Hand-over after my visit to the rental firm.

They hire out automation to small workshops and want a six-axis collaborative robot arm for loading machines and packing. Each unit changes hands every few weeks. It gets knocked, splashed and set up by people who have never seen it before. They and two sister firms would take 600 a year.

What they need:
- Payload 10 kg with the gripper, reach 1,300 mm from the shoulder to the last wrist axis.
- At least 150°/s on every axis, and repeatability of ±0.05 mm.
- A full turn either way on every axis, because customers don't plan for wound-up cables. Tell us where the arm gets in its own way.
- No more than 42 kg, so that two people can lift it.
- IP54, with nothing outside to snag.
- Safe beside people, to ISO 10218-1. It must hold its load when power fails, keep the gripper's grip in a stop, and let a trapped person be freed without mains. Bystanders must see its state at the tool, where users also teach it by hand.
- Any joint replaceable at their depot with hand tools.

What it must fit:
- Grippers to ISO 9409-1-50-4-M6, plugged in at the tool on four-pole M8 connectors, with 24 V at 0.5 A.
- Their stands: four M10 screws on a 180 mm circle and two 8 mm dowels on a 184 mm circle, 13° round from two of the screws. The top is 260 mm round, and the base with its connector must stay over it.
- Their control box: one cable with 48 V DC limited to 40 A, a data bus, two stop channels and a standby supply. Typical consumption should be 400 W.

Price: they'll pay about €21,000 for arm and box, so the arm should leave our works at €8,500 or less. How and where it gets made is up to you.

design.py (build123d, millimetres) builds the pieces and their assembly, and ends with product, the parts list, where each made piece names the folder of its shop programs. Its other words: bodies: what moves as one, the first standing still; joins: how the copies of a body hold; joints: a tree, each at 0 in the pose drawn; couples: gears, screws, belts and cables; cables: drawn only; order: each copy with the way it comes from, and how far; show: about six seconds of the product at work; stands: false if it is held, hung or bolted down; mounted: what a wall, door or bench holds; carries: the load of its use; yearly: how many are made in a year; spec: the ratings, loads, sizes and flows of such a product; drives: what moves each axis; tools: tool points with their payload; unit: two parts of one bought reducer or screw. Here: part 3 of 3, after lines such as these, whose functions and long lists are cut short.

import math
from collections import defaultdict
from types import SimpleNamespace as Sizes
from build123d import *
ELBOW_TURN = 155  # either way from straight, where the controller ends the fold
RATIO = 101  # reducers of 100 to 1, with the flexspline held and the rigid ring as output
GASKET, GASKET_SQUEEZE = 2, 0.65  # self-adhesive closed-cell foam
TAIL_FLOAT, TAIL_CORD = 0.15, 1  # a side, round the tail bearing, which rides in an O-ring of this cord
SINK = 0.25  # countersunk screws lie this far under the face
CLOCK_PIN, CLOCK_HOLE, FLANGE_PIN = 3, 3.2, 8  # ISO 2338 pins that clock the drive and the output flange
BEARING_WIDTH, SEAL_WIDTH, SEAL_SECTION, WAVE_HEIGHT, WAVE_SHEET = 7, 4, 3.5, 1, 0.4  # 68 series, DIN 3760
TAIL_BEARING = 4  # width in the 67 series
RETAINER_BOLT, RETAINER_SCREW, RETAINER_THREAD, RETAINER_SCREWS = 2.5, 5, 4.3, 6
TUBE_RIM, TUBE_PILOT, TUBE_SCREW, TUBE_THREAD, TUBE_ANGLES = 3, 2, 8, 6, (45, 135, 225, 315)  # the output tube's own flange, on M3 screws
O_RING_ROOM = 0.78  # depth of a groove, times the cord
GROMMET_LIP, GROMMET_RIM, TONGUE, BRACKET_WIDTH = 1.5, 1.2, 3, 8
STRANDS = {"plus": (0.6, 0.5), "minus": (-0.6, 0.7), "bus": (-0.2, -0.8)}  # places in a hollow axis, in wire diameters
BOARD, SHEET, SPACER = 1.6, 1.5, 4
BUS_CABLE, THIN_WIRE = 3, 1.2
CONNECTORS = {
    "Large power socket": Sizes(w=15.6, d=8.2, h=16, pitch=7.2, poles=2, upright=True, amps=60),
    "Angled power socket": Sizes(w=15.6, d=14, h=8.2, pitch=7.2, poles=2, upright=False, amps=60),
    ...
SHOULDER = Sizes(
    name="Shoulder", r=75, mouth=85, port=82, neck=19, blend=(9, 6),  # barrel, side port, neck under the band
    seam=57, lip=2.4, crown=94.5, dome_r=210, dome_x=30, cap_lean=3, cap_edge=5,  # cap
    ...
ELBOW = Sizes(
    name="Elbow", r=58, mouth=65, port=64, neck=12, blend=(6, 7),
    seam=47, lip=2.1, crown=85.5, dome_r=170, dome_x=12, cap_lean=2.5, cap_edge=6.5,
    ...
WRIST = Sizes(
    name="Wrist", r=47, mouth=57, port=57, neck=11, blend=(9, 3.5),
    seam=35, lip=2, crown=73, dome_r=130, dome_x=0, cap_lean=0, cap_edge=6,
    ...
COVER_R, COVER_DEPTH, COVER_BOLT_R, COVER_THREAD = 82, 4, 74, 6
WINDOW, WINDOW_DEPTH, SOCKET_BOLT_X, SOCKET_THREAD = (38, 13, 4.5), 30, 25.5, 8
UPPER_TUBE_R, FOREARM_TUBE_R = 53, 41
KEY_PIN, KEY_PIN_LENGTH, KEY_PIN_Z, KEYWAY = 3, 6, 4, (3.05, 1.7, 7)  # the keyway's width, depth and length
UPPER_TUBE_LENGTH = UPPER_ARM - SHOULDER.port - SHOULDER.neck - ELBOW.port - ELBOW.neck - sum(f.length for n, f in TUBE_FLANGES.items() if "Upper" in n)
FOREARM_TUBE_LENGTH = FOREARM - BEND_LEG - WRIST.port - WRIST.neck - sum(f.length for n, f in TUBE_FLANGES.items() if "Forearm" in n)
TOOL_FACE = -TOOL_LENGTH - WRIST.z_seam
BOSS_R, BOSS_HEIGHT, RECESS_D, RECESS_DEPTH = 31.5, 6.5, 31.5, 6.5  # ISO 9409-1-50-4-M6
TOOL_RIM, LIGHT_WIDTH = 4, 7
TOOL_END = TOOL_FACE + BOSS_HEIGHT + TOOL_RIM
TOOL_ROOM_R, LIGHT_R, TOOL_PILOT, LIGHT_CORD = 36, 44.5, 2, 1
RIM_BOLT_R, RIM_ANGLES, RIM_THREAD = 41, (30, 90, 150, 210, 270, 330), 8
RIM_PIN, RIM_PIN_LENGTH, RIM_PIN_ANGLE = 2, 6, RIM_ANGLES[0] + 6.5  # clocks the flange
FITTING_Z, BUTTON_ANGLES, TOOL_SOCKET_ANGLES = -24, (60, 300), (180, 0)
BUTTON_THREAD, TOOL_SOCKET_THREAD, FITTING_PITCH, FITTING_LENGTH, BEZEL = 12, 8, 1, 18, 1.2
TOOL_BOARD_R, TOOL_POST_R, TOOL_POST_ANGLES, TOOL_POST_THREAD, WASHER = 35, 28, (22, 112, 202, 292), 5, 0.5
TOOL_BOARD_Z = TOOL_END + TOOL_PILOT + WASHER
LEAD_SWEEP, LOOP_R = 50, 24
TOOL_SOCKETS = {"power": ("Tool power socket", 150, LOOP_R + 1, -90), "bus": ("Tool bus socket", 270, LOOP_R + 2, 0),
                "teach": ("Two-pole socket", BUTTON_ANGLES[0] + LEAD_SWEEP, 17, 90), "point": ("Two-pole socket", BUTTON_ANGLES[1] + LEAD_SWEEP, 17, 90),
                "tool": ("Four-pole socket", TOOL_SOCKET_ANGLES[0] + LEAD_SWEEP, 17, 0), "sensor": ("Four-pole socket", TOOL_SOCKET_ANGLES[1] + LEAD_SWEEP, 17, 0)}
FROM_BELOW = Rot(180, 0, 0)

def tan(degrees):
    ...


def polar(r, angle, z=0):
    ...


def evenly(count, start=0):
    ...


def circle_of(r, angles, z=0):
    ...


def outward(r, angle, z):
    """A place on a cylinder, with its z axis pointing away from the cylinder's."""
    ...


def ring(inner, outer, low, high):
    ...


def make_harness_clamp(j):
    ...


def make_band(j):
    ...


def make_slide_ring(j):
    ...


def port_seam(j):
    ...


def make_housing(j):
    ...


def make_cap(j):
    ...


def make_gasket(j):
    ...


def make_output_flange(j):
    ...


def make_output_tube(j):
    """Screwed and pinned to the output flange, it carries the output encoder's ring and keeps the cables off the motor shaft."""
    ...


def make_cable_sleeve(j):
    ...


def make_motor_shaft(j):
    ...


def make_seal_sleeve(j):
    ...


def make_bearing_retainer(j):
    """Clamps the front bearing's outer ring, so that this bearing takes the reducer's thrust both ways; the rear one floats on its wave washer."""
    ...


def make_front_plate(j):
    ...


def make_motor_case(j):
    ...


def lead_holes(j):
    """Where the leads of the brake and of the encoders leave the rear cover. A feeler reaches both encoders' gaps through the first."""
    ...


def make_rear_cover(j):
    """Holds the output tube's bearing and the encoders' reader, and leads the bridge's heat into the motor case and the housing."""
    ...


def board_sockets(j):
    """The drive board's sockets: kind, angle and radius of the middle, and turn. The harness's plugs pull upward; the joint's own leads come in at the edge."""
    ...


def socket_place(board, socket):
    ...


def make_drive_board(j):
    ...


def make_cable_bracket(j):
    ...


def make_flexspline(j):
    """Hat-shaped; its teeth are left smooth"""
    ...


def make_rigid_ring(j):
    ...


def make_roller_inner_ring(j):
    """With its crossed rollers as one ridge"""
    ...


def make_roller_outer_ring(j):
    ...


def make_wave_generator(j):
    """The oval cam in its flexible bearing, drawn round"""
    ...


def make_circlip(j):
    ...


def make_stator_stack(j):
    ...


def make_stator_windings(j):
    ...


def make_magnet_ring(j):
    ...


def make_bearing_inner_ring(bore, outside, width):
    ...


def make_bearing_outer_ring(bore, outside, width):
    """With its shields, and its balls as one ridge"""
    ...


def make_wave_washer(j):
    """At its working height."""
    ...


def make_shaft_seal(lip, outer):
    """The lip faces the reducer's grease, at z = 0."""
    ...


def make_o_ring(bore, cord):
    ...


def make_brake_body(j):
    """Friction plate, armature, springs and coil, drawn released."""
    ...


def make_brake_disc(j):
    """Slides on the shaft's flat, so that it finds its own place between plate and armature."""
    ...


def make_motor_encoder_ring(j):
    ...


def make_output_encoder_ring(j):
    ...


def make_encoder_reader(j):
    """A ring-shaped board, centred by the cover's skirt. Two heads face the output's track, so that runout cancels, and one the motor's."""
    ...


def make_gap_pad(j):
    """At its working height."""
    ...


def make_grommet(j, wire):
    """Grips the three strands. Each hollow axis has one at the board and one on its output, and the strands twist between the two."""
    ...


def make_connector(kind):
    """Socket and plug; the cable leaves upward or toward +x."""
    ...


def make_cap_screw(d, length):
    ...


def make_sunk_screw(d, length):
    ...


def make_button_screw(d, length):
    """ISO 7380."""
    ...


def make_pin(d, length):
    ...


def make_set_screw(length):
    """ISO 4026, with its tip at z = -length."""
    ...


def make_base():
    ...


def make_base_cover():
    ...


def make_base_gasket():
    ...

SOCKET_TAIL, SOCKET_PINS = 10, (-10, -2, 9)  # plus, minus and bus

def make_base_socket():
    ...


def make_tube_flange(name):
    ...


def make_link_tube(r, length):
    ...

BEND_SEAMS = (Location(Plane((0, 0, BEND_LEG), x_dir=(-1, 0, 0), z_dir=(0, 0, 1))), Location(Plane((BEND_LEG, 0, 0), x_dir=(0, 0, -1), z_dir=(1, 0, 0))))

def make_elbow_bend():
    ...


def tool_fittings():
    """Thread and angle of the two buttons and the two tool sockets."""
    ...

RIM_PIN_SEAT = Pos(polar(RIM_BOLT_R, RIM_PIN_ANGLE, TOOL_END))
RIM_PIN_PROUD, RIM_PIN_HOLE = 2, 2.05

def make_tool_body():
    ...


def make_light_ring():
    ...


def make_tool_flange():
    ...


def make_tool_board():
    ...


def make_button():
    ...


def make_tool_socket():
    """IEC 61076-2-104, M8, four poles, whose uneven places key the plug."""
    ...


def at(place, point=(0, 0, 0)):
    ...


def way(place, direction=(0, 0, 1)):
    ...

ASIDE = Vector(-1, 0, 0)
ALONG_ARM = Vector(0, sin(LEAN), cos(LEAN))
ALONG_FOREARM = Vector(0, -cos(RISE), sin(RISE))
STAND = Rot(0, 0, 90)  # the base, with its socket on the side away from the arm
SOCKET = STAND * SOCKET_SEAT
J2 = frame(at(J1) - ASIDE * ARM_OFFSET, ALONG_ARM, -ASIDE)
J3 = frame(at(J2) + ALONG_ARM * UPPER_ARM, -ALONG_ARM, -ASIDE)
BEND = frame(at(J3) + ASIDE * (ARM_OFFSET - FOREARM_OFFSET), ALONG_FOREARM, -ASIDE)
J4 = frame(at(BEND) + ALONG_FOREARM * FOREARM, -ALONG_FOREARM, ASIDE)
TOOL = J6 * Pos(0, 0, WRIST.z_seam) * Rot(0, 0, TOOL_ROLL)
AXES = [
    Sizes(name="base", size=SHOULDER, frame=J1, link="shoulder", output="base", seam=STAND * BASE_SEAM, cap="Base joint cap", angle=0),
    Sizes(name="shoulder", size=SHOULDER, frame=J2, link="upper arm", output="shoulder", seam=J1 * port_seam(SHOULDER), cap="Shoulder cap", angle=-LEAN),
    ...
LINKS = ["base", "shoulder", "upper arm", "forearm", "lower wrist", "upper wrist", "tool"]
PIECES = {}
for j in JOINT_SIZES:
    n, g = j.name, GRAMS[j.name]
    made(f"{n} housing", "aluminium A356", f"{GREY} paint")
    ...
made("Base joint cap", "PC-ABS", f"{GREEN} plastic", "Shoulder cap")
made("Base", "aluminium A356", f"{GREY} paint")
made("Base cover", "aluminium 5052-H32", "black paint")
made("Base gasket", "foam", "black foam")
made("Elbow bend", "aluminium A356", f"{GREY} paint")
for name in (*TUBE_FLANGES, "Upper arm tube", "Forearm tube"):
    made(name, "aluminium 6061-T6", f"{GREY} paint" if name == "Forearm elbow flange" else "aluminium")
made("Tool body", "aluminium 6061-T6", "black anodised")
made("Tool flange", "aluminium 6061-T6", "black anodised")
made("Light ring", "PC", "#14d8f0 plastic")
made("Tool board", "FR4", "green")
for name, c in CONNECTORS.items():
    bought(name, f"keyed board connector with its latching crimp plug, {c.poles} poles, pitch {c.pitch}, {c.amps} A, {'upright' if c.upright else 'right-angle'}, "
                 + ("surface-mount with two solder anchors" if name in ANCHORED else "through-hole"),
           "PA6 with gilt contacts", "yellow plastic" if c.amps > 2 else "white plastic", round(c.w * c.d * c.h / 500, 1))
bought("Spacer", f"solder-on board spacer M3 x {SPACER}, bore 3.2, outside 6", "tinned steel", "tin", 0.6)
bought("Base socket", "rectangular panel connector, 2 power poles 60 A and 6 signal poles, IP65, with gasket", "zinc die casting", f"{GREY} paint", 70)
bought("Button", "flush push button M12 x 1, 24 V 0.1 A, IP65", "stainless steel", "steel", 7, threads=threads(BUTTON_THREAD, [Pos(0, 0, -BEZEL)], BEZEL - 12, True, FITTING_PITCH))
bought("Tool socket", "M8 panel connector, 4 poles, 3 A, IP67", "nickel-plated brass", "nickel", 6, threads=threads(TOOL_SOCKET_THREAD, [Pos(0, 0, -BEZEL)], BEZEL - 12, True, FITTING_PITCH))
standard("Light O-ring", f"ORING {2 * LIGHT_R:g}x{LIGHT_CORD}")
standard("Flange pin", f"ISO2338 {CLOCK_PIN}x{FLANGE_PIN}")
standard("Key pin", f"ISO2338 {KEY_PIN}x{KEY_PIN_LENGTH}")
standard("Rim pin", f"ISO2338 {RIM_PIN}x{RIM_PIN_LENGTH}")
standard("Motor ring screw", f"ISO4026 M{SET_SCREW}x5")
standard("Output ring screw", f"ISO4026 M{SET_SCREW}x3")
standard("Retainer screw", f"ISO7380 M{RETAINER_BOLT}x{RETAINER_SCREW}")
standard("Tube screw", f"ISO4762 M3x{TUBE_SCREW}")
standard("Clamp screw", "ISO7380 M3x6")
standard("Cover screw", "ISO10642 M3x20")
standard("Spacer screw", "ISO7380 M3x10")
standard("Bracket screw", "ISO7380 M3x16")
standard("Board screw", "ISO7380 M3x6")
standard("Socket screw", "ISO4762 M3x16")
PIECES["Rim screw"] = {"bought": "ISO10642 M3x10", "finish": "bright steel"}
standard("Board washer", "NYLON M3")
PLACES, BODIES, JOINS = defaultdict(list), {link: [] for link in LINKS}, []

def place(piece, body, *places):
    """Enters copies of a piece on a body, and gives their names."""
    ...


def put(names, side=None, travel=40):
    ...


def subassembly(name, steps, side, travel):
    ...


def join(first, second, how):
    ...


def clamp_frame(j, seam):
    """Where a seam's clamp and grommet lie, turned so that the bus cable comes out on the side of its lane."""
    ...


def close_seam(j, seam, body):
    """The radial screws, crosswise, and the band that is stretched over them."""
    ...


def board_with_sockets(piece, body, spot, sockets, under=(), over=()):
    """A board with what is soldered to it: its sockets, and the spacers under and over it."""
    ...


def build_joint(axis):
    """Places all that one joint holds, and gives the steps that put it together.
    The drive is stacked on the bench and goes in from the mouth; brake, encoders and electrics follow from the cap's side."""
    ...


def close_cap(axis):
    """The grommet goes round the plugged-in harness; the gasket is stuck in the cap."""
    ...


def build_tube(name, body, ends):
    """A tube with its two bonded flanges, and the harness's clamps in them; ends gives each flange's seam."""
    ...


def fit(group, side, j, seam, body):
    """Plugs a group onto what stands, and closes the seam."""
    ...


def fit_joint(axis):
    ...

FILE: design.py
def build_tool_end():
    """Built on the bench; the fittings' leads are then plugged in through the open neck."""
    body, pin = place("Tool body", "tool", TOOL), place("Rim pin", "tool", TOOL * RIM_PIN_SEAT * Pos(0, 0, -RIM_PIN_PROUD))
    join(pin, body, "press")
    posts = lambda piece, z: place(piece, "tool", *[TOOL_BOARD * p for p in circle_of(TOOL_POST_R, TOOL_POST_ANGLES, z)])
    return {"group": "tool end", "steps": [
        put(body), put(pin, FORWARD, 10),
        *[put(place("Button" if d == BUTTON_THREAD else "Tool socket", "tool", spot), way(spot), 25) for (d, _), spot in zip(tool_fittings(), FITTINGS)],
        put(place("Light O-ring", "tool", TOOL * Pos(0, 0, TOOL_END + LIGHT_WIDTH - O_RING_ROOM * LIGHT_CORD / 2)), FORWARD, 15),
        put(place("Light ring", "tool", TOOL), FORWARD, 15),
        put(place("Light O-ring", "tool", TOOL * Pos(0, 0, TOOL_END + O_RING_ROOM * LIGHT_CORD / 2)), FORWARD, 15),
        *subassembly("tool flange", [put(place("Tool flange", "tool", TOOL)), put(posts("Board washer", -WASHER), -FORWARD, 10),
                                     *subassembly("tool board", board_with_sockets("Tool board", "tool", TOOL_BOARD, TOOL_SOCKETS), -FORWARD, 15),
                                     put(posts("Board screw", BOARD), -FORWARD, 20)], FORWARD, 25),
        put(place("Rim screw", "tool", *[TOOL * p * FROM_BELOW for p in circle_of(RIM_BOLT_R, RIM_ANGLES, TOOL_FACE + BOSS_HEIGHT + SINK)]), FORWARD, 25)]}


UPPER_ENDS = (("Upper arm shoulder flange", J2 * port_seam(SHOULDER)), ("Upper arm elbow flange", J3 * port_seam(ELBOW)))
FOREARM_ENDS = (("Forearm elbow flange", BEND * BEND_SEAMS[1]), ("Forearm wrist flange", J4 * port_seam(WRIST)))
TOOL_BOARD = TOOL * Pos(0, 0, TOOL_BOARD_Z)
FITTINGS = [TOOL * outward(WRIST.r, angle, FITTING_Z) for _, angle in tool_fittings()]
DOWNWARD, FORWARD = Vector(0, 0, -1), -way(TOOL)

# Each length of harness comes with its plugs on, and is passed through its hollow axis or tube before its grommets go round it; no step lists this
ORDER = [
    put(place("Base", "base", STAND)),
    put(place("Base socket", "base", SOCKET), ASIDE, 25),
    put(place("Socket screw", "base", *[SOCKET * Pos(x, 0, 10) for x in (-SOCKET_BOLT_X, SOCKET_BOLT_X)]), ASIDE, 30),
    *fit({"group": "shoulder", "steps": [build_joint(AXES[0]), put(["@base joint"]), *fit_joint(AXES[1])]}, -DOWNWARD, SHOULDER, AXES[0].seam, "base"),
    put(place("Base gasket", "base", Pos(0, 0, COVER_DEPTH - GASKET_SQUEEZE)), DOWNWARD, 15),
    put(place("Base cover", "base", Pos(0, 0, COVER_DEPTH - SHEET)), DOWNWARD, 15),
    put(place("Board screw", "base", *[p * FROM_BELOW for p in circle_of(COVER_BOLT_R, evenly(4, 45), COVER_DEPTH - SHEET)]), DOWNWARD, 15),
    *fit(build_tube("Upper arm tube", "upper arm", UPPER_ENDS), ALONG_ARM, SHOULDER, UPPER_ENDS[0][1], "upper arm"),
    *fit(build_joint(AXES[2]), ALONG_ARM, ELBOW, UPPER_ENDS[1][1], "upper arm"),
    put(place("Elbow bend", "forearm", BEND), ASIDE, 30), *close_seam(ELBOW, AXES[2].seam, "forearm"),
    *fit(build_tube("Forearm tube", "forearm", FOREARM_ENDS), ALONG_FOREARM, ELBOW, FOREARM_ENDS[0][1], "forearm"),
    *fit(build_joint(AXES[3]), ALONG_FOREARM, WRIST, FOREARM_ENDS[1][1], "forearm"),
    *[step for before, axis in zip(AXES[3:5], AXES[4:]) for step in fit(build_joint(axis), -way(before.seam), WRIST, before.seam, before.output)],
    *fit(build_tool_end(), FORWARD, WRIST, TOOL, "tool"),
    *[step for axis in AXES for step in close_cap(axis)],
]


# ================================================================ cables
LANE_ANGLES = {"power": 17, "bus": -14}  # where the harness passes the rear cover on its way to the side port
LANE_END = 26  # level at which it leaves that lane for the grommet in the port
SAG = {"power": 0, "bus": 8}  # in the upper arm, the bus cable crosses beside the pair


def cable(d, finish, corners):
    """A cable along (body, point) corners, each rounded to a little over three diameters."""
    points = [p for _, p in corners]
    legs = [(b - a).normalized() for a, b in zip(points, points[1:])]
    through = [(corners[0][0], points[0], legs[0])]
    for (body, p), before, after in zip(corners[1:], legs, legs[1:]):
        reach = 3.15 * d * tan(before.get_angle(after) / 2)
        through += [(body, p - before * reach, before), (body, p + after * reach, after)] if reach > 0.3 else [(body, p, after)]
    through.append((corners[-1][0], points[-1], legs[-1]))
    kept = [t for t, following in zip(through, through[1:]) if (t[1] - following[1]).length > 0.8] + through[-1:]
    return {"d": d, "finish": finish, "through": [[body, tuple(p), tuple(direction)] for body, p, direction in kept]}


def lead(board, socket, pole, d):
    """Where a wire leaves its plug, and the first corner beyond; pole counts from the plug's middle."""
    c, spot = CONNECTORS[socket[0]], socket_place(board, socket)
    end, out = (Vector(0, pole * c.pitch, c.h), Vector(0, 0, 1)) if c.upright else (Vector(c.d / 2, pole * c.pitch, c.h / 2), Vector(1, 0, 0))
    return at(spot, end), at(spot, end + out * 3.2 * d)


def level_with(axis, point, other):
    """The point, moved along the joint's axis to the level of the other."""
    return point + way(axis.frame) * (other - point).dot(way(axis.frame))


def board_lead(axis, role, pole, d):
    return lead(axis.frame * Pos(0, 0, axis.size.z_board), board_sockets(axis.size)[role], pole, d)


def strand(spot, offset, wire, z, aside=(0, 0, 0)):
    """A point of one strand of the harness, on its line through a grommet."""
    return at(spot, (offset[0] * wire, offset[1] * wire, z)) + aside


def through_axis(axis, role, pole, offset, d):
    """From the board, through its grommet and down the output tube to the grommet on the output. Between the two the strand lies in a slack wave, which the twist takes up."""
    j, (end, corner), clamp = axis.size, board_lead(axis, f"axis {role}", pole, d), clamp_frame(axis.size, axis.seam)
    top, bottom, across = j.z_cover - 3, j.z_tube + 3, way(axis.frame, (1, 0, 0))
    lay = math.degrees(math.atan2(way(clamp, (1, 0, 0)).dot(way(axis.frame, (0, 1, 0))), way(clamp, (1, 0, 0)).dot(across)))
    wave = [(axis.link if share < 0.6 else axis.output, strand(axis.frame * Rot(0, 0, lay * share), offset, j.axis_wire, top + (bottom - top) * share, across * side * j.slack))
            for share, side in ((0, 0), (1 / 6, 1), (1 / 2, -1), (5 / 6, 1), (1, 0))]
    rise = [end, corner, level_with(axis, strand(axis.frame, offset, j.axis_wire, 0), corner), strand(axis.frame, offset, j.axis_wire, j.z_board)]
    return [*[(axis.link, p) for p in rise], *wave, (axis.output, strand(clamp, offset, j.axis_wire, SHEET / 2))]


def through_port(axis, role, pole, offset, d):
    """From the board, over its edge, down beside the rear cover and into the grommet in the side port."""
    j, (end, corner), clamp = axis.size, board_lead(axis, f"port {role}", pole, d), clamp_frame(axis.size, axis.frame * port_seam(axis.size))
    top = [end, corner]
    if CONNECTORS[board_sockets(j)[f"port {role}"][0]].upright:
        beside = at(axis.frame, polar((j.cover_r + j.r - j.wall) / 2, LANE_ANGLES[role])) + end - board_lead(axis, f"port {role}", 0, d)[0]
        top.append(level_with(axis, beside, corner))
    turn = -GROMMET_LIP - (3.2 + 1.3 * (pole < 0)) * d  # the pair bends one inside the other
    return [(axis.link, p) for p in (*top, level_with(axis, top[-1], at(axis.frame, (0, 0, LANE_END))), *[strand(clamp, offset, j.wire, z) for z in (turn, SHEET / 2)])]


def service_loop(role, pole, start, d):
    """Out from the clamp and a third of a turn round the tool body, so that the plugs go in while the tool end is held off its seam."""
    end, angle = lead(TOOL_BOARD, TOOL_SOCKETS[role], pole, d)[0], TOOL_SOCKETS[role][1]
    level = -WRIST.neck - 1 - SHEET - GROMMET_LIP - 3.1 * d
    turns = [at(TOOL, polar(LOOP_R + 2.5 * pole, angle - back, level)) for back in (120, 60)]
    return [("tool", p) for p in (level_with(AXES[5], start, turns[0]), *turns, level_with(AXES[5], end, turns[0]), end)]

def harness(role, pole, offset, finish, pin):
    """One strand from the base socket to the tool board, in seven lengths that unplug at the boards."""
    a, lengths = AXES, []
    gauge = lambda j: BUS_CABLE if role == "bus" else j.wire
    run = through_axis(a[0], role, pole, offset, gauge(SHOULDER))
    foot = level_with(a[0], run[-1][1], at(SOCKET, (0, 8 * pole, 0)))
    tail = [at(SOCKET, (pin, 0, -SOCKET_TAIL - k)) for k in (20, 0)]
    lengths.append((SHOULDER, run + [("base", p) for p in (foot, *tail)]))
    for feeds, fed in ((a[1], a[0]), (a[3], a[4]), (a[4], a[5])):
        lengths.append((feeds.size, through_axis(feeds, role, pole, offset, gauge(feeds.size))[:-1] + through_port(fed, role, pole, offset, gauge(feeds.size))[::-1]))
    lower, upper = (through_port(axis, role, pole, offset, gauge(ELBOW)) for axis in a[1:3])
    between = [lower[-1][1] + ALONG_ARM * 20, (lower[-1][1] + upper[-1][1]) / 2 - ASIDE * SAG[role], upper[-1][1] - ALONG_ARM * 20]
    lengths.append((ELBOW, lower + [("upper arm", p) for p in between] + upper[::-1]))
    run, port = through_axis(a[2], role, pole, offset, gauge(WRIST)), through_port(a[3], role, pole, offset, gauge(WRIST))
    turn = level_with(a[2], run[-1][1], at(BEND, (0, 0, 45)))
    line = level_with(a[2], run[-1][1], at(BEND, (0, 0, 8 * pole))) + ALONG_FOREARM * 45
    lengths.append((WRIST, run + [("forearm", p) for p in (turn, line, port[-1][1] - ALONG_FOREARM * 20)] + port[::-1]))
    run = through_axis(a[5], role, pole, offset, gauge(WRIST))
    lengths.append((WRIST, run + service_loop(role, pole, run[-1][1], gauge(WRIST))))
    return [cable(gauge(j), finish, corners) for j, corners in lengths]


def joint_leads(axis):
    """Three phases, the winding's thermistor, two brake wires and the encoders' flat cable. Each leaves radially and rises outside the rear cover to its plug."""
    j, leads = axis.size, []
    coil_r, coil_z, hole_z = j.stator_r - 2.3, j.z_stack + j.stack + j.turns / 2 + 0.2, lead_holes(j)[0].position.Z
    for role, poles, d, finishes, r, z in (("motor", (-1, 0, 1), j.phase, ("brown", "blue", "yellow"), coil_r, coil_z), ("thermistor", (0,), THIN_WIRE, ("white",), coil_r, coil_z),
                                           ("brake", (-0.5, 0.5), THIN_WIRE, ("red", "black"), j.post_r - 1, hole_z + 0.5), ("encoder", (0,), 0.8, ("grey",), j.skirt_r - 0.8, j.z_reader - 1)):
        out = way(axis.frame, polar(1, board_sockets(j)[role][1]))
        reach = lambda point, radius: point + out * (radius - (point - at(axis.frame)).dot(out))
        for pole, finish in zip(poles, finishes):
            end, corner = board_lead(axis, role, pole, d)
            corner = reach(corner, max((corner - at(axis.frame)).dot(out), j.cover_r + 3.2 * d))
            low = level_with(axis, corner, at(axis.frame, (0, 0, z)))
            start = [reach(low, r)]
            if role == "brake":  # out of the coil's back
                start.insert(0, level_with(axis, start[0], at(axis.frame, (0, 0, j.z_brake_back))))
            if role == "thermistor":  # through the notch, beside the phases
                start = [at(axis.frame, (-x, j.notch / 2 - d, z)) for x in (r - 0.5, j.case_r + 5)]
            leads.append(cable(d, f"{finish} rubber", [(axis.link, p) for p in (*start, low, corner, end)]))
    return leads


def fitting_leads():
    leads = []
    for spot, role in zip(FITTINGS, ("teach", "point", "tool", "sensor")):
        poles, d = ((-0.5, 0.5), THIN_WIRE) if CONNECTORS[TOOL_SOCKETS[role][0]].poles == 2 else ((0,), 2.2)
        for pole in poles:
            end, _ = lead(TOOL_BOARD, TOOL_SOCKETS[role], pole, d)
            inward = [at(spot, (0, 2 * pole, -FITTING_LENGTH - k)) for k in (0, 5)]
            leads.append(cable(d, "black rubber", [("tool", p) for p in (*inward, level_with(AXES[5], end, inward[0]), end)]))
    return leads


def copies(name, piece):
    return [spot * piece for spot in PLACES[name]]


if __name__ == "__main__":
    assembly = Compound(children=[
        *copies("Base", make_base()),  # Base
        *copies("Base cover", make_base_cover()),  # Base cover
        *copies("Base gasket", make_base_gasket()),  # Base gasket
        *copies("Base socket", make_base_socket()),  # Base socket
        *copies("Socket screw", make_cap_screw(3, 16)),  # Socket screw
        *copies("Base joint cap", make_cap(SHOULDER)),  # Base joint cap
        *copies("Shoulder housing", make_housing(SHOULDER)),  # Shoulder housing
        *copies("Shoulder cap", make_cap(SHOULDER)),  # Shoulder cap
        *copies("Shoulder gasket", make_gasket(SHOULDER)),  # Shoulder gasket
        *copies("Shoulder band", make_band(SHOULDER)),  # Shoulder band
        *copies("Shoulder slide ring", make_slide_ring(SHOULDER)),  # Shoulder slide ring
        *copies("Shoulder output flange", make_output_flange(SHOULDER)),  # Shoulder output flange
        *copies("Shoulder output tube", make_output_tube(SHOULDER)),  # Shoulder output tube
        *copies("Shoulder cable sleeve", make_cable_sleeve(SHOULDER)),  # Shoulder cable sleeve
        *copies("Shoulder front plate", make_front_plate(SHOULDER)),  # Shoulder front plate
        *copies("Shoulder motor case", make_motor_case(SHOULDER)),  # Shoulder motor case
        *copies("Shoulder motor shaft", make_motor_shaft(SHOULDER)),  # Shoulder motor shaft
        *copies("Shoulder seal sleeve", make_seal_sleeve(SHOULDER)),  # Shoulder seal sleeve
        *copies("Shoulder bearing retainer", make_bearing_retainer(SHOULDER)),  # Shoulder bearing retainer
        *copies("Shoulder rear cover", make_rear_cover(SHOULDER)),  # Shoulder rear cover
        *copies("Shoulder drive board", make_drive_board(SHOULDER)),  # Shoulder drive board
        *copies("Shoulder cable bracket", make_cable_bracket(SHOULDER)),  # Shoulder cable bracket
        *copies("Shoulder harness clamp", make_harness_clamp(SHOULDER)),  # Shoulder harness clamp
        *copies("Shoulder flexspline", make_flexspline(SHOULDER)),  # Shoulder flexspline
        *copies("Shoulder rigid ring", make_rigid_ring(SHOULDER)),  # Shoulder rigid ring
        *copies("Shoulder roller inner ring", make_roller_inner_ring(SHOULDER)),  # Shoulder roller inner ring
        *copies("Shoulder roller outer ring", make_roller_outer_ring(SHOULDER)),  # Shoulder roller outer ring
        *copies("Shoulder wave generator", make_wave_generator(SHOULDER)),  # Shoulder wave generator
        *copies("Shoulder stator stack", make_stator_stack(SHOULDER)),  # Shoulder stator stack
        *copies("Shoulder stator windings", make_stator_windings(SHOULDER)),  # Shoulder stator windings
        *copies("Shoulder magnet ring", make_magnet_ring(SHOULDER)),  # Shoulder magnet ring
        *copies("Shoulder bearing inner ring", make_bearing_inner_ring(SHOULDER.journal_r, SHOULDER.bearing_r, BEARING_WIDTH)),  # Shoulder bearing inner ring
        *copies("Shoulder bearing outer ring", make_bearing_outer_ring(SHOULDER.journal_r, SHOULDER.bearing_r, BEARING_WIDTH)),  # Shoulder bearing outer ring
        *copies("Shoulder tail bearing inner ring", make_bearing_inner_ring(SHOULDER.tail_r, SHOULDER.tail_bearing_r, TAIL_BEARING)),  # Shoulder tail bearing inner ring
        *copies("Shoulder tail bearing outer ring", make_bearing_outer_ring(SHOULDER.tail_r, SHOULDER.tail_bearing_r, TAIL_BEARING)),  # Shoulder tail bearing outer ring
        *copies("Shoulder brake body", make_brake_body(SHOULDER)),  # Shoulder brake body
        *copies("Shoulder brake disc", make_brake_disc(SHOULDER)),  # Shoulder brake disc
        *copies("Shoulder wave washer", make_wave_washer(SHOULDER)),  # Shoulder wave washer
        *copies("Shoulder circlip", make_circlip(SHOULDER)),  # Shoulder circlip
        *copies("Shoulder shaft seal", make_shaft_seal(SHOULDER.track_r, SHOULDER.track_r + SEAL_SECTION)),  # Shoulder shaft seal
        *copies("Shoulder nose seal", make_shaft_seal(SHOULDER.nose_r, SHOULDER.nose_seal_r)),  # Shoulder nose seal
        *copies("Shoulder grommet", make_grommet(SHOULDER, SHOULDER.axis_wire)),  # Shoulder grommet
        *copies("Shoulder motor encoder ring", make_motor_encoder_ring(SHOULDER)),  # Shoulder motor encoder ring
        *copies("Shoulder output encoder ring", make_output_encoder_ring(SHOULDER)),  # Shoulder output encoder ring
        *copies("Shoulder encoder reader", make_encoder_reader(SHOULDER)),  # Shoulder encoder reader
        *copies("Shoulder gap pad", make_gap_pad(SHOULDER)),  # Shoulder gap pad
        *copies("Shoulder output O-ring", make_o_ring(SHOULDER.o_rings[0], SHOULDER.cord)),  # Shoulder output O-ring
        *copies("Shoulder brim O-ring", make_o_ring(SHOULDER.o_rings[1], SHOULDER.cord)),  # Shoulder brim O-ring
        *copies("Shoulder tail O-ring", make_o_ring(2 * SHOULDER.tail_bearing_r, TAIL_CORD)),  # Shoulder tail O-ring
        *copies("Shoulder reducer screw", make_cap_screw(SHOULDER.bolt, SHOULDER.gear_screw)),  # Shoulder reducer screw
        *copies("Shoulder flange screw", make_cap_screw(SHOULDER.bolt, SHOULDER.ring_screw)),  # Shoulder flange screw
        *copies("Shoulder seam screw", make_sunk_screw(SHOULDER.bolt, SHOULDER.seam_screw)),  # Shoulder seam screw
        *copies("Shoulder seam pin", make_pin(SHOULDER.pin, SHOULDER.pin_length)),  # Shoulder seam pin
        *copies("Shoulder drive pin", make_pin(CLOCK_PIN, SHOULDER.drive_pin)),  # Shoulder drive pin
        *copies("Shoulder brake screw", make_cap_screw(3, SHOULDER.brake_screw)),  # Shoulder brake screw
        *copies("Shoulder cap screw", make_cap_screw(SHOULDER.cap_bolt, SHOULDER.cap_screw)),  # Shoulder cap screw
        *copies("Elbow housing", make_housing(ELBOW)),  # Elbow housing
        *copies("Elbow cap", make_cap(ELBOW)),  # Elbow cap
        *copies("Elbow gasket", make_gasket(ELBOW)),  # Elbow gasket
        *copies("Elbow band", make_band(ELBOW)),  # Elbow band
        *copies("Elbow slide ring", make_slide_ring(ELBOW)),  # Elbow slide ring
        *copies("Elbow output flange", make_output_flange(ELBOW)),  # Elbow output flange
        *copies("Elbow output tube", make_output_tube(ELBOW)),  # Elbow output tube
        *copies("Elbow cable sleeve", make_cable_sleeve(ELBOW)),  # Elbow cable sleeve
        *copies("Elbow front plate", make_front_plate(ELBOW)),  # Elbow front plate
        *copies("Elbow motor case", make_motor_case(ELBOW)),  # Elbow motor case
        *copies("Elbow motor shaft", make_motor_shaft(ELBOW)),  # Elbow motor shaft
        *copies("Elbow seal sleeve", make_seal_sleeve(ELBOW)),  # Elbow seal sleeve
        *copies("Elbow bearing retainer", make_bearing_retainer(ELBOW)),  # Elbow bearing retainer
        *copies("Elbow rear cover", make_rear_cover(ELBOW)),  # Elbow rear cover
        *copies("Elbow drive board", make_drive_board(ELBOW)),  # Elbow drive board
        *copies("Elbow cable bracket", make_cable_bracket(ELBOW)),  # Elbow cable bracket
        *copies("Elbow harness clamp", make_harness_clamp(ELBOW)),  # Elbow harness clamp
        *copies("Elbow flexspline", make_flexspline(ELBOW)),  # Elbow flexspline
        *copies("Elbow rigid ring", make_rigid_ring(ELBOW)),  # Elbow rigid ring
        *copies("Elbow roller inner ring", make_roller_inner_ring(ELBOW)),  # Elbow roller inner ring
        *copies("Elbow roller outer ring", make_roller_outer_ring(ELBOW)),  # Elbow roller outer ring
        *copies("Elbow wave generator", make_wave_generator(ELBOW)),  # Elbow wave generator
        *copies("Elbow stator stack", make_stator_stack(ELBOW)),  # Elbow stator stack
        *copies("Elbow stator windings", make_stator_windings(ELBOW)),  # Elbow stator windings
        *copies("Elbow magnet ring", make_magnet_ring(ELBOW)),  # Elbow magnet ring
        *copies("Elbow bearing inner ring", make_bearing_inner_ring(ELBOW.journal_r, ELBOW.bearing_r, BEARING_WIDTH)),  # Elbow bearing inner ring
        *copies("Elbow bearing outer ring", make_bearing_outer_ring(ELBOW.journal_r, ELBOW.bearing_r, BEARING_WIDTH)),  # Elbow bearing outer ring
        *copies("Elbow tail bearing inner ring", make_bearing_inner_ring(ELBOW.tail_r, ELBOW.tail_bearing_r, TAIL_BEARING)),  # Elbow tail bearing inner ring
        *copies("Elbow tail bearing outer ring", make_bearing_outer_ring(ELBOW.tail_r, ELBOW.tail_bearing_r, TAIL_BEARING)),  # Elbow tail bearing outer ring
        *copies("Elbow brake body", make_brake_body(ELBOW)),  # Elbow brake body
        *copies("Elbow brake disc", make_brake_disc(ELBOW)),  # Elbow brake disc
        *copies("Elbow wave washer", make_wave_washer(ELBOW)),  # Elbow wave washer
        *copies("Elbow circlip", make_circlip(ELBOW)),  # Elbow circlip
        *copies("Elbow shaft seal", make_shaft_seal(ELBOW.track_r, ELBOW.track_r + SEAL_SECTION)),  # Elbow shaft seal
        *copies("Elbow nose seal", make_shaft_seal(ELBOW.nose_r, ELBOW.nose_seal_r)),  # Elbow nose seal
        *copies("Elbow grommet", make_grommet(ELBOW, ELBOW.axis_wire)),  # Elbow grommet
        *copies("Elbow port grommet", make_grommet(ELBOW, ELBOW.wire)),  # Elbow port grommet
        *copies("Elbow motor encoder ring", make_motor_encoder_ring(ELBOW)),  # Elbow motor encoder ring
        *copies("Elbow output encoder ring", make_output_encoder_ring(ELBOW)),  # Elbow output encoder ring
        *copies("Elbow encoder reader", make_encoder_reader(ELBOW)),  # Elbow encoder reader
        *copies("Elbow gap pad", make_gap_pad(ELBOW)),  # Elbow gap pad
        *copies("Elbow output O-ring", make_o_ring(ELBOW.o_rings[0], ELBOW.cord)),  # Elbow output O-ring
        *copies("Elbow brim O-ring", make_o_ring(ELBOW.o_rings[1], ELBOW.cord)),  # Elbow brim O-ring
        *copies("Elbow tail O-ring", make_o_ring(2 * ELBOW.tail_bearing_r, TAIL_CORD)),  # Elbow tail O-ring
        *copies("Elbow reducer screw", make_cap_screw(ELBOW.bolt, ELBOW.gear_screw)),  # Elbow reducer screw
        *copies("Elbow flange screw", make_cap_screw(ELBOW.bolt, ELBOW.ring_screw)),  # Elbow flange screw
        *copies("Elbow seam screw", make_sunk_screw(ELBOW.bolt, ELBOW.seam_screw)),  # Elbow seam screw
        *copies("Elbow seam pin", make_pin(ELBOW.pin, ELBOW.pin_length)),  # Elbow seam pin
        *copies("Elbow drive pin", make_pin(CLOCK_PIN, ELBOW.drive_pin)),  # Elbow drive pin
        *copies("Elbow brake screw", make_cap_screw(3, ELBOW.brake_screw)),  # Elbow brake screw
        *copies("Elbow cap screw", make_cap_screw(ELBOW.cap_bolt, ELBOW.cap_screw)),  # Elbow cap screw
        *copies("Wrist housing", make_housing(WRIST)),  # Wrist housing
        *copies("Wrist cap", make_cap(WRIST)),  # Wrist cap
        *copies("Wrist gasket", make_gasket(WRIST)),  # Wrist gasket
        *copies("Wrist band", make_band(WRIST)),  # Wrist band
        *copies("Wrist slide ring", make_slide_ring(WRIST)),  # Wrist slide ring
        *copies("Wrist output flange", make_output_flange(WRIST)),  # Wrist output flange
        *copies("Wrist output tube", make_output_tube(WRIST)),  # Wrist output tube
        *copies("Wrist cable sleeve", make_cable_sleeve(WRIST)),  # Wrist cable sleeve
        *copies("Wrist front plate", make_front_plate(WRIST)),  # Wrist front plate
        *copies("Wrist motor case", make_motor_case(WRIST)),  # Wrist motor case
        *copies("Wrist motor shaft", make_motor_shaft(WRIST)),  # Wrist motor shaft
        *copies("Wrist seal sleeve", make_seal_sleeve(WRIST)),  # Wrist seal sleeve
        *copies("Wrist bearing retainer", make_bearing_retainer(WRIST)),  # Wrist bearing retainer
        *copies("Wrist rear cover", make_rear_cover(WRIST)),  # Wrist rear cover
        *copies("Wrist drive board", make_drive_board(WRIST)),  # Wrist drive board
        *copies("Wrist cable bracket", make_cable_bracket(WRIST)),  # Wrist cable bracket
        *copies("Wrist harness clamp", make_harness_clamp(WRIST)),  # Wrist harness clamp
        *copies("Wrist flexspline", make_flexspline(WRIST)),  # Wrist flexspline
        *copies("Wrist rigid ring", make_rigid_ring(WRIST)),  # Wrist rigid ring
        *copies("Wrist roller inner ring", make_roller_inner_ring(WRIST)),  # Wrist roller inner ring
        *copies("Wrist roller outer ring", make_roller_outer_ring(WRIST)),  # Wrist roller outer ring
        *copies("Wrist wave generator", make_wave_generator(WRIST)),  # Wrist wave generator
        *copies("Wrist stator stack", make_stator_stack(WRIST)),  # Wrist stator stack
        *copies("Wrist stator windings", make_stator_windings(WRIST)),  # Wrist stator windings
        *copies("Wrist magnet ring", make_magnet_ring(WRIST)),  # Wrist magnet ring
        *copies("Wrist bearing inner ring", make_bearing_inner_ring(WRIST.journal_r, WRIST.bearing_r, BEARING_WIDTH)),  # Wrist bearing inner ring
        *copies("Wrist bearing outer ring", make_bearing_outer_ring(WRIST.journal_r, WRIST.bearing_r, BEARING_WIDTH)),  # Wrist bearing outer ring
        *copies("Wrist tail bearing inner ring", make_bearing_inner_ring(WRIST.tail_r, WRIST.tail_bearing_r, TAIL_BEARING)),  # Wrist tail bearing inner ring
        *copies("Wrist tail bearing outer ring", make_bearing_outer_ring(WRIST.tail_r, WRIST.tail_bearing_r, TAIL_BEARING)),  # Wrist tail bearing outer ring
        *copies("Wrist brake body", make_brake_body(WRIST)),  # Wrist brake body
        *copies("Wrist brake disc", make_brake_disc(WRIST)),  # Wrist brake disc
        *copies("Wrist wave washer", make_wave_washer(WRIST)),  # Wrist wave washer
        *copies("Wrist circlip", make_circlip(WRIST)),  # Wrist circlip
        *copies("Wrist shaft seal", make_shaft_seal(WRIST.track_r, WRIST.track_r + SEAL_SECTION)),  # Wrist shaft seal
        *copies("Wrist nose seal", make_shaft_seal(WRIST.nose_r, WRIST.nose_seal_r)),  # Wrist nose seal
        *copies("Wrist grommet", make_grommet(WRIST, WRIST.axis_wire)),  # Wrist grommet
        *copies("Wrist motor encoder ring", make_motor_encoder_ring(WRIST)),  # Wrist motor encoder ring
        *copies("Wrist output encoder ring", make_output_encoder_ring(WRIST)),  # Wrist output encoder ring
        *copies("Wrist encoder reader", make_encoder_reader(WRIST)),  # Wrist encoder reader
        *copies("Wrist gap pad", make_gap_pad(WRIST)),  # Wrist gap pad
        *copies("Wrist output O-ring", make_o_ring(WRIST.o_rings[0], WRIST.cord)),  # Wrist output O-ring
        *copies("Wrist brim O-ring", make_o_ring(WRIST.o_rings[1], WRIST.cord)),  # Wrist brim O-ring
        *copies("Wrist tail O-ring", make_o_ring(2 * WRIST.tail_bearing_r, TAIL_CORD)),  # Wrist tail O-ring
        *copies("Wrist reducer screw", make_cap_screw(WRIST.bolt, WRIST.gear_screw)),  # Wrist reducer screw
        *copies("Wrist flange screw", make_cap_screw(WRIST.bolt, WRIST.ring_screw)),  # Wrist flange screw
        *copies("Wrist seam screw", make_sunk_screw(WRIST.bolt, WRIST.seam_screw)),  # Wrist seam screw
        *copies("Wrist seam pin", make_pin(WRIST.pin, WRIST.pin_length)),  # Wrist seam pin
        *copies("Wrist drive pin", make_pin(CLOCK_PIN, WRIST.drive_pin)),  # Wrist drive pin
        *copies("Wrist brake screw", make_cap_screw(3, WRIST.brake_screw)),  # Wrist brake screw
        *copies("Wrist cap screw", make_cap_screw(WRIST.cap_bolt, WRIST.cap_screw)),  # Wrist cap screw
        *copies("Upper arm tube", make_link_tube(UPPER_TUBE_R, UPPER_TUBE_LENGTH)),  # Upper arm tube
        *copies("Forearm tube", make_link_tube(FOREARM_TUBE_R, FOREARM_TUBE_LENGTH)),  # Forearm tube
        *copies("Upper arm shoulder flange", make_tube_flange("Upper arm shoulder flange")),  # Upper arm shoulder flange
        *copies("Upper arm elbow flange", make_tube_flange("Upper arm elbow flange")),  # Upper arm elbow flange
        *copies("Forearm elbow flange", make_tube_flange("Forearm elbow flange")),  # Forearm elbow flange
        *copies("Forearm wrist flange", make_tube_flange("Forearm wrist flange")),  # Forearm wrist flange
        *copies("Elbow bend", make_elbow_bend()),  # Elbow bend
        *copies("Tool body", make_tool_body()),  # Tool body
        *copies("Light ring", make_light_ring()),  # Light ring
        *copies("Light O-ring", make_o_ring(2 * LIGHT_R, LIGHT_CORD)),  # Light O-ring
        *copies("Tool flange", make_tool_flange()),  # Tool flange
        *copies("Tool board", make_tool_board()),  # Tool board
        *copies("Button", make_button()),  # Button
        *copies("Tool socket", make_tool_socket()),  # Tool socket
        *copies("Large power socket", make_connector("Large power socket")),  # Large power socket
        *copies("Angled power socket", make_connector("Angled power socket")),  # Angled power socket
        *copies("Large motor socket", make_connector("Large motor socket")),  # Large motor socket
        *copies("Power socket", make_connector("Power socket")),  # Power socket
        *copies("Motor socket", make_connector("Motor socket")),  # Motor socket
        *copies("Bus socket", make_connector("Bus socket")),  # Bus socket
        *copies("Brake socket", make_connector("Brake socket")),  # Brake socket
        *copies("Thermistor socket", make_connector("Thermistor socket")),  # Thermistor socket
        *copies("Encoder socket", make_connector("Encoder socket")),  # Encoder socket
        *copies("Tool power socket", make_connector("Tool power socket")),  # Tool power socket
        *copies("Tool bus socket", make_connector("Tool bus socket")),  # Tool bus socket
        *copies("Two-pole socket", make_connector("Two-pole socket")),  # Two-pole socket
        *copies("Four-pole socket", make_connector("Four-pole socket")),  # Four-pole socket
        *copies("Flange pin", make_pin(CLOCK_PIN, FLANGE_PIN)),  # Flange pin
        *copies("Key pin", make_pin(KEY_PIN, KEY_PIN_LENGTH)),  # Key pin
        *copies("Rim pin", make_pin(RIM_PIN, RIM_PIN_LENGTH)),  # Rim pin
        *copies("Motor ring screw", make_set_screw(5)),  # Motor ring screw
        *copies("Output ring screw", make_set_screw(3)),  # Output ring screw
        *copies("Spacer", ring(1.6, 3, 0, SPACER)),  # Spacer
        *copies("Board washer", ring(1.6, 3.5, 0, WASHER)),  # Board washer
        *copies("Retainer screw", make_button_screw(RETAINER_BOLT, RETAINER_SCREW)),  # Retainer screw
        *copies("Tube screw", make_cap_screw(3, TUBE_SCREW)),  # Tube screw
        *copies("Clamp screw", make_button_screw(3, 6)),  # Clamp screw
        *copies("Cover screw", make_sunk_screw(3, 20)),  # Cover screw
        *copies("Spacer screw", make_button_screw(3, 10)),  # Spacer screw
        *copies("Bracket screw", make_button_screw(3, 16)),  # Bracket screw
        *copies("Board screw", make_button_screw(3, 6)),  # Board screw
        *copies("Rim screw", make_sunk_screw(3, 10)),  # Rim screw
    ])

product = {
    "name": "Six-axis collaborative robot arm, 10 kg, 1300 mm",
    "yearly": 600,
    "pieces": PIECES,
    "bodies": BODIES,
    "joins": JOINS,
    # Each range is the controller's, 360 degrees either way from upright. The elbow's ends sooner,
    # while a hand still fits between the wrist and the base joint
    "joints": [*[{"name": a.name, "type": "hinge", "on": on, "moves": moves, "at": tuple(at(a.frame)), "axis": tuple(way(a.frame)), "range": [side * (ELBOW_TURN if a.name == "elbow" else 360) - a.angle for side in (-1, 1)]}
                 for a, on, moves in zip(AXES, LINKS, LINKS[1:])],
               *[{"name": f"{a.name} rotor", "type": "hinge", "on": a.link, "moves": f"{a.name} rotor", "at": tuple(at(a.frame)), "axis": tuple(way(a.frame))} for a in AXES]],
    "couples": [{"follows": f"{a.name} rotor", "drive": a.name, "ratio": RATIO if a.link == on else -RATIO, "between": a.gear, "unit": True} for a, on in zip(AXES, LINKS)],
    "drives": [{"joint": a.name, "by": a.motor, "rated": a.size.rated, "peak": a.size.peak, "speed": a.size.speed, "brake": True} for a in AXES],
    "tools": [{"on": "Tool flange-1", "at": tuple(at(TOOL, (0, 0, TOOL_FACE))), "payload_kg": 10}],
    # Rails
    #   48 V DC, 8 A typical: from the control box, through the base socket, on the red and black pair from board to board. The box limits it to 40 A, and the planner keeps
    #     the axes' sum under that. It stays on in a stop, so the tool keeps its grip; the box's chopper takes braking energy from 54 V.
    #     As far as the elbow the pair is 3.3 mm2 ETFE (41 A) on 60 A plugs, and bears that limit without a fuse. Beyond, it is 1.3 mm2 (18 A) behind a fast 15 A fuse at the
    #     elbow's outlet: the wrists and the tool draw 13 A at most, and the limit is 2.7 times its rating. The tool board has 1 A at its inlet.
    #     The black lead is the only return: the bus has no ground core, and its transceivers bear 60 V, so a broken return stops the arm and burns nothing.
    #     At each bus socket a two-line TVS array takes discharges off the CAN pair; it stands off 54 V either way, so a broken return doesn't load it.
    #   STOP_A and STOP_B, 48 V, 1.4 A and 5 mA: from the box's two-channel safety relay, each fused at 2 A, in the violet bus cable from board to board.
    #     That cable is five loose fine-strand cores of 0.25 mm2 in an open braid, without a jacket, so that they slide on each other as an axis twists them.
    #   RELEASE, 48 V, 0.4 A: from the box's standby battery through a hold-to-run key, fused at 1 A, in the same cable. It is dead in normal work.
    #   12 V, 10 mA: on each drive board, from STOP_A while STOP_B permits, for the gate drivers.
    #   3.3 V, 0.2 A: a step-down converter on each board, for processors, bus and encoders; on a drive board, the 48 V, STOP_A or RELEASE alone keeps it up.
    #   24 V, 0.6 A: a step-down converter on the tool board, for the two tool sockets and the lamps.
    #   The mains and its fuse are in the control box. Earth comes by the base socket's shell, screwed to bare metal.
    # Loads and inputs
    #   Each motor (30, 18 or 5.5 A rated; 46, 28 or 11 A peak): the six-MOSFET bridge on its drive board, by the brown, blue and yellow leads.
    #     Processor and monitor each read all three phase currents and their zero, which a reference of its own sets.
    #   Each winding's thermistor: the processor, by the white lead. A second one is on the board, beside the bridge.
    #   Each brake (48 V, 0.21 A for 0.2 s, then chopped to 0.085 A, 1.7 W): from STOP_A between two switches, STOP_B's and the processor's, by the thin red and black leads.
    #   Each pair of encoders, by the grey flat cable: the motor's to the processor, the output's to the monitor. Commands: CAN FD, in the violet cable.
    #   Two buttons, two tool lines and two sensor lines: the tool board, by the black leads. The ring's six lamps are on that board.
    #   The stop buttons are on the pendant and the control box: the drives brake, then the relay opens both stop lines. Either line, or a joint's monitor,
    #     takes the gate supply from the bridge and the current from the brake, whatever the motors feed back.
    #   To free a person in a stop or without mains, RELEASE feeds the logic and the brake of the one joint chosen at the box, and never the gate drivers.
    "cables": [*harness("power", -0.5, STRANDS["plus"], "red rubber", SOCKET_PINS[0]), *harness("power", 0.5, STRANDS["minus"], "black rubber", SOCKET_PINS[1]),
               *harness("bus", 0, STRANDS["bus"], "#7a4fb0 rubber", SOCKET_PINS[2]), *[c for a in AXES for c in joint_leads(a)], *fitting_leads()],
    "order": ORDER,
    "show": [{"light": True, "seconds": 0.3},
             {"move": {"base": -50, "shoulder": 35, "elbow": -5, "wrist 1": -60}, "seconds": 1.2},
             {"move": {"shoulder": 55, "elbow": 10, "wrist 1": -25}, "seconds": 0.7},
             {"move": {"shoulder": 25, "elbow": -5, "wrist 1": -70, "wrist 3": -185}, "seconds": 0.9},
             {"move": {"base": 70, "wrist 2": 50, "wrist 3": 185}, "seconds": 1.7},
             {"move": {"shoulder": 55, "elbow": 10, "wrist 1": -25, "wrist 2": 0}, "seconds": 0.7},
             {"move": {"base": 0, "shoulder": 0, "elbow": 0, "wrist 1": 0, "wrist 3": 0}, "seconds": 1.2}],
    "carries": [{"on": ["Tool flange-1"], "newtons": 100}],
    "stands": False,
    "mounted": ["Base-1"],
    "spec": {"grams": 37800, "volts": 48, "watts": 400, "ip": 54, "mates": [["Tool flange-1", "PCD 50"], ["Tool flange-1", "M6"], ["Base-1", "PCD 180"]]},
}
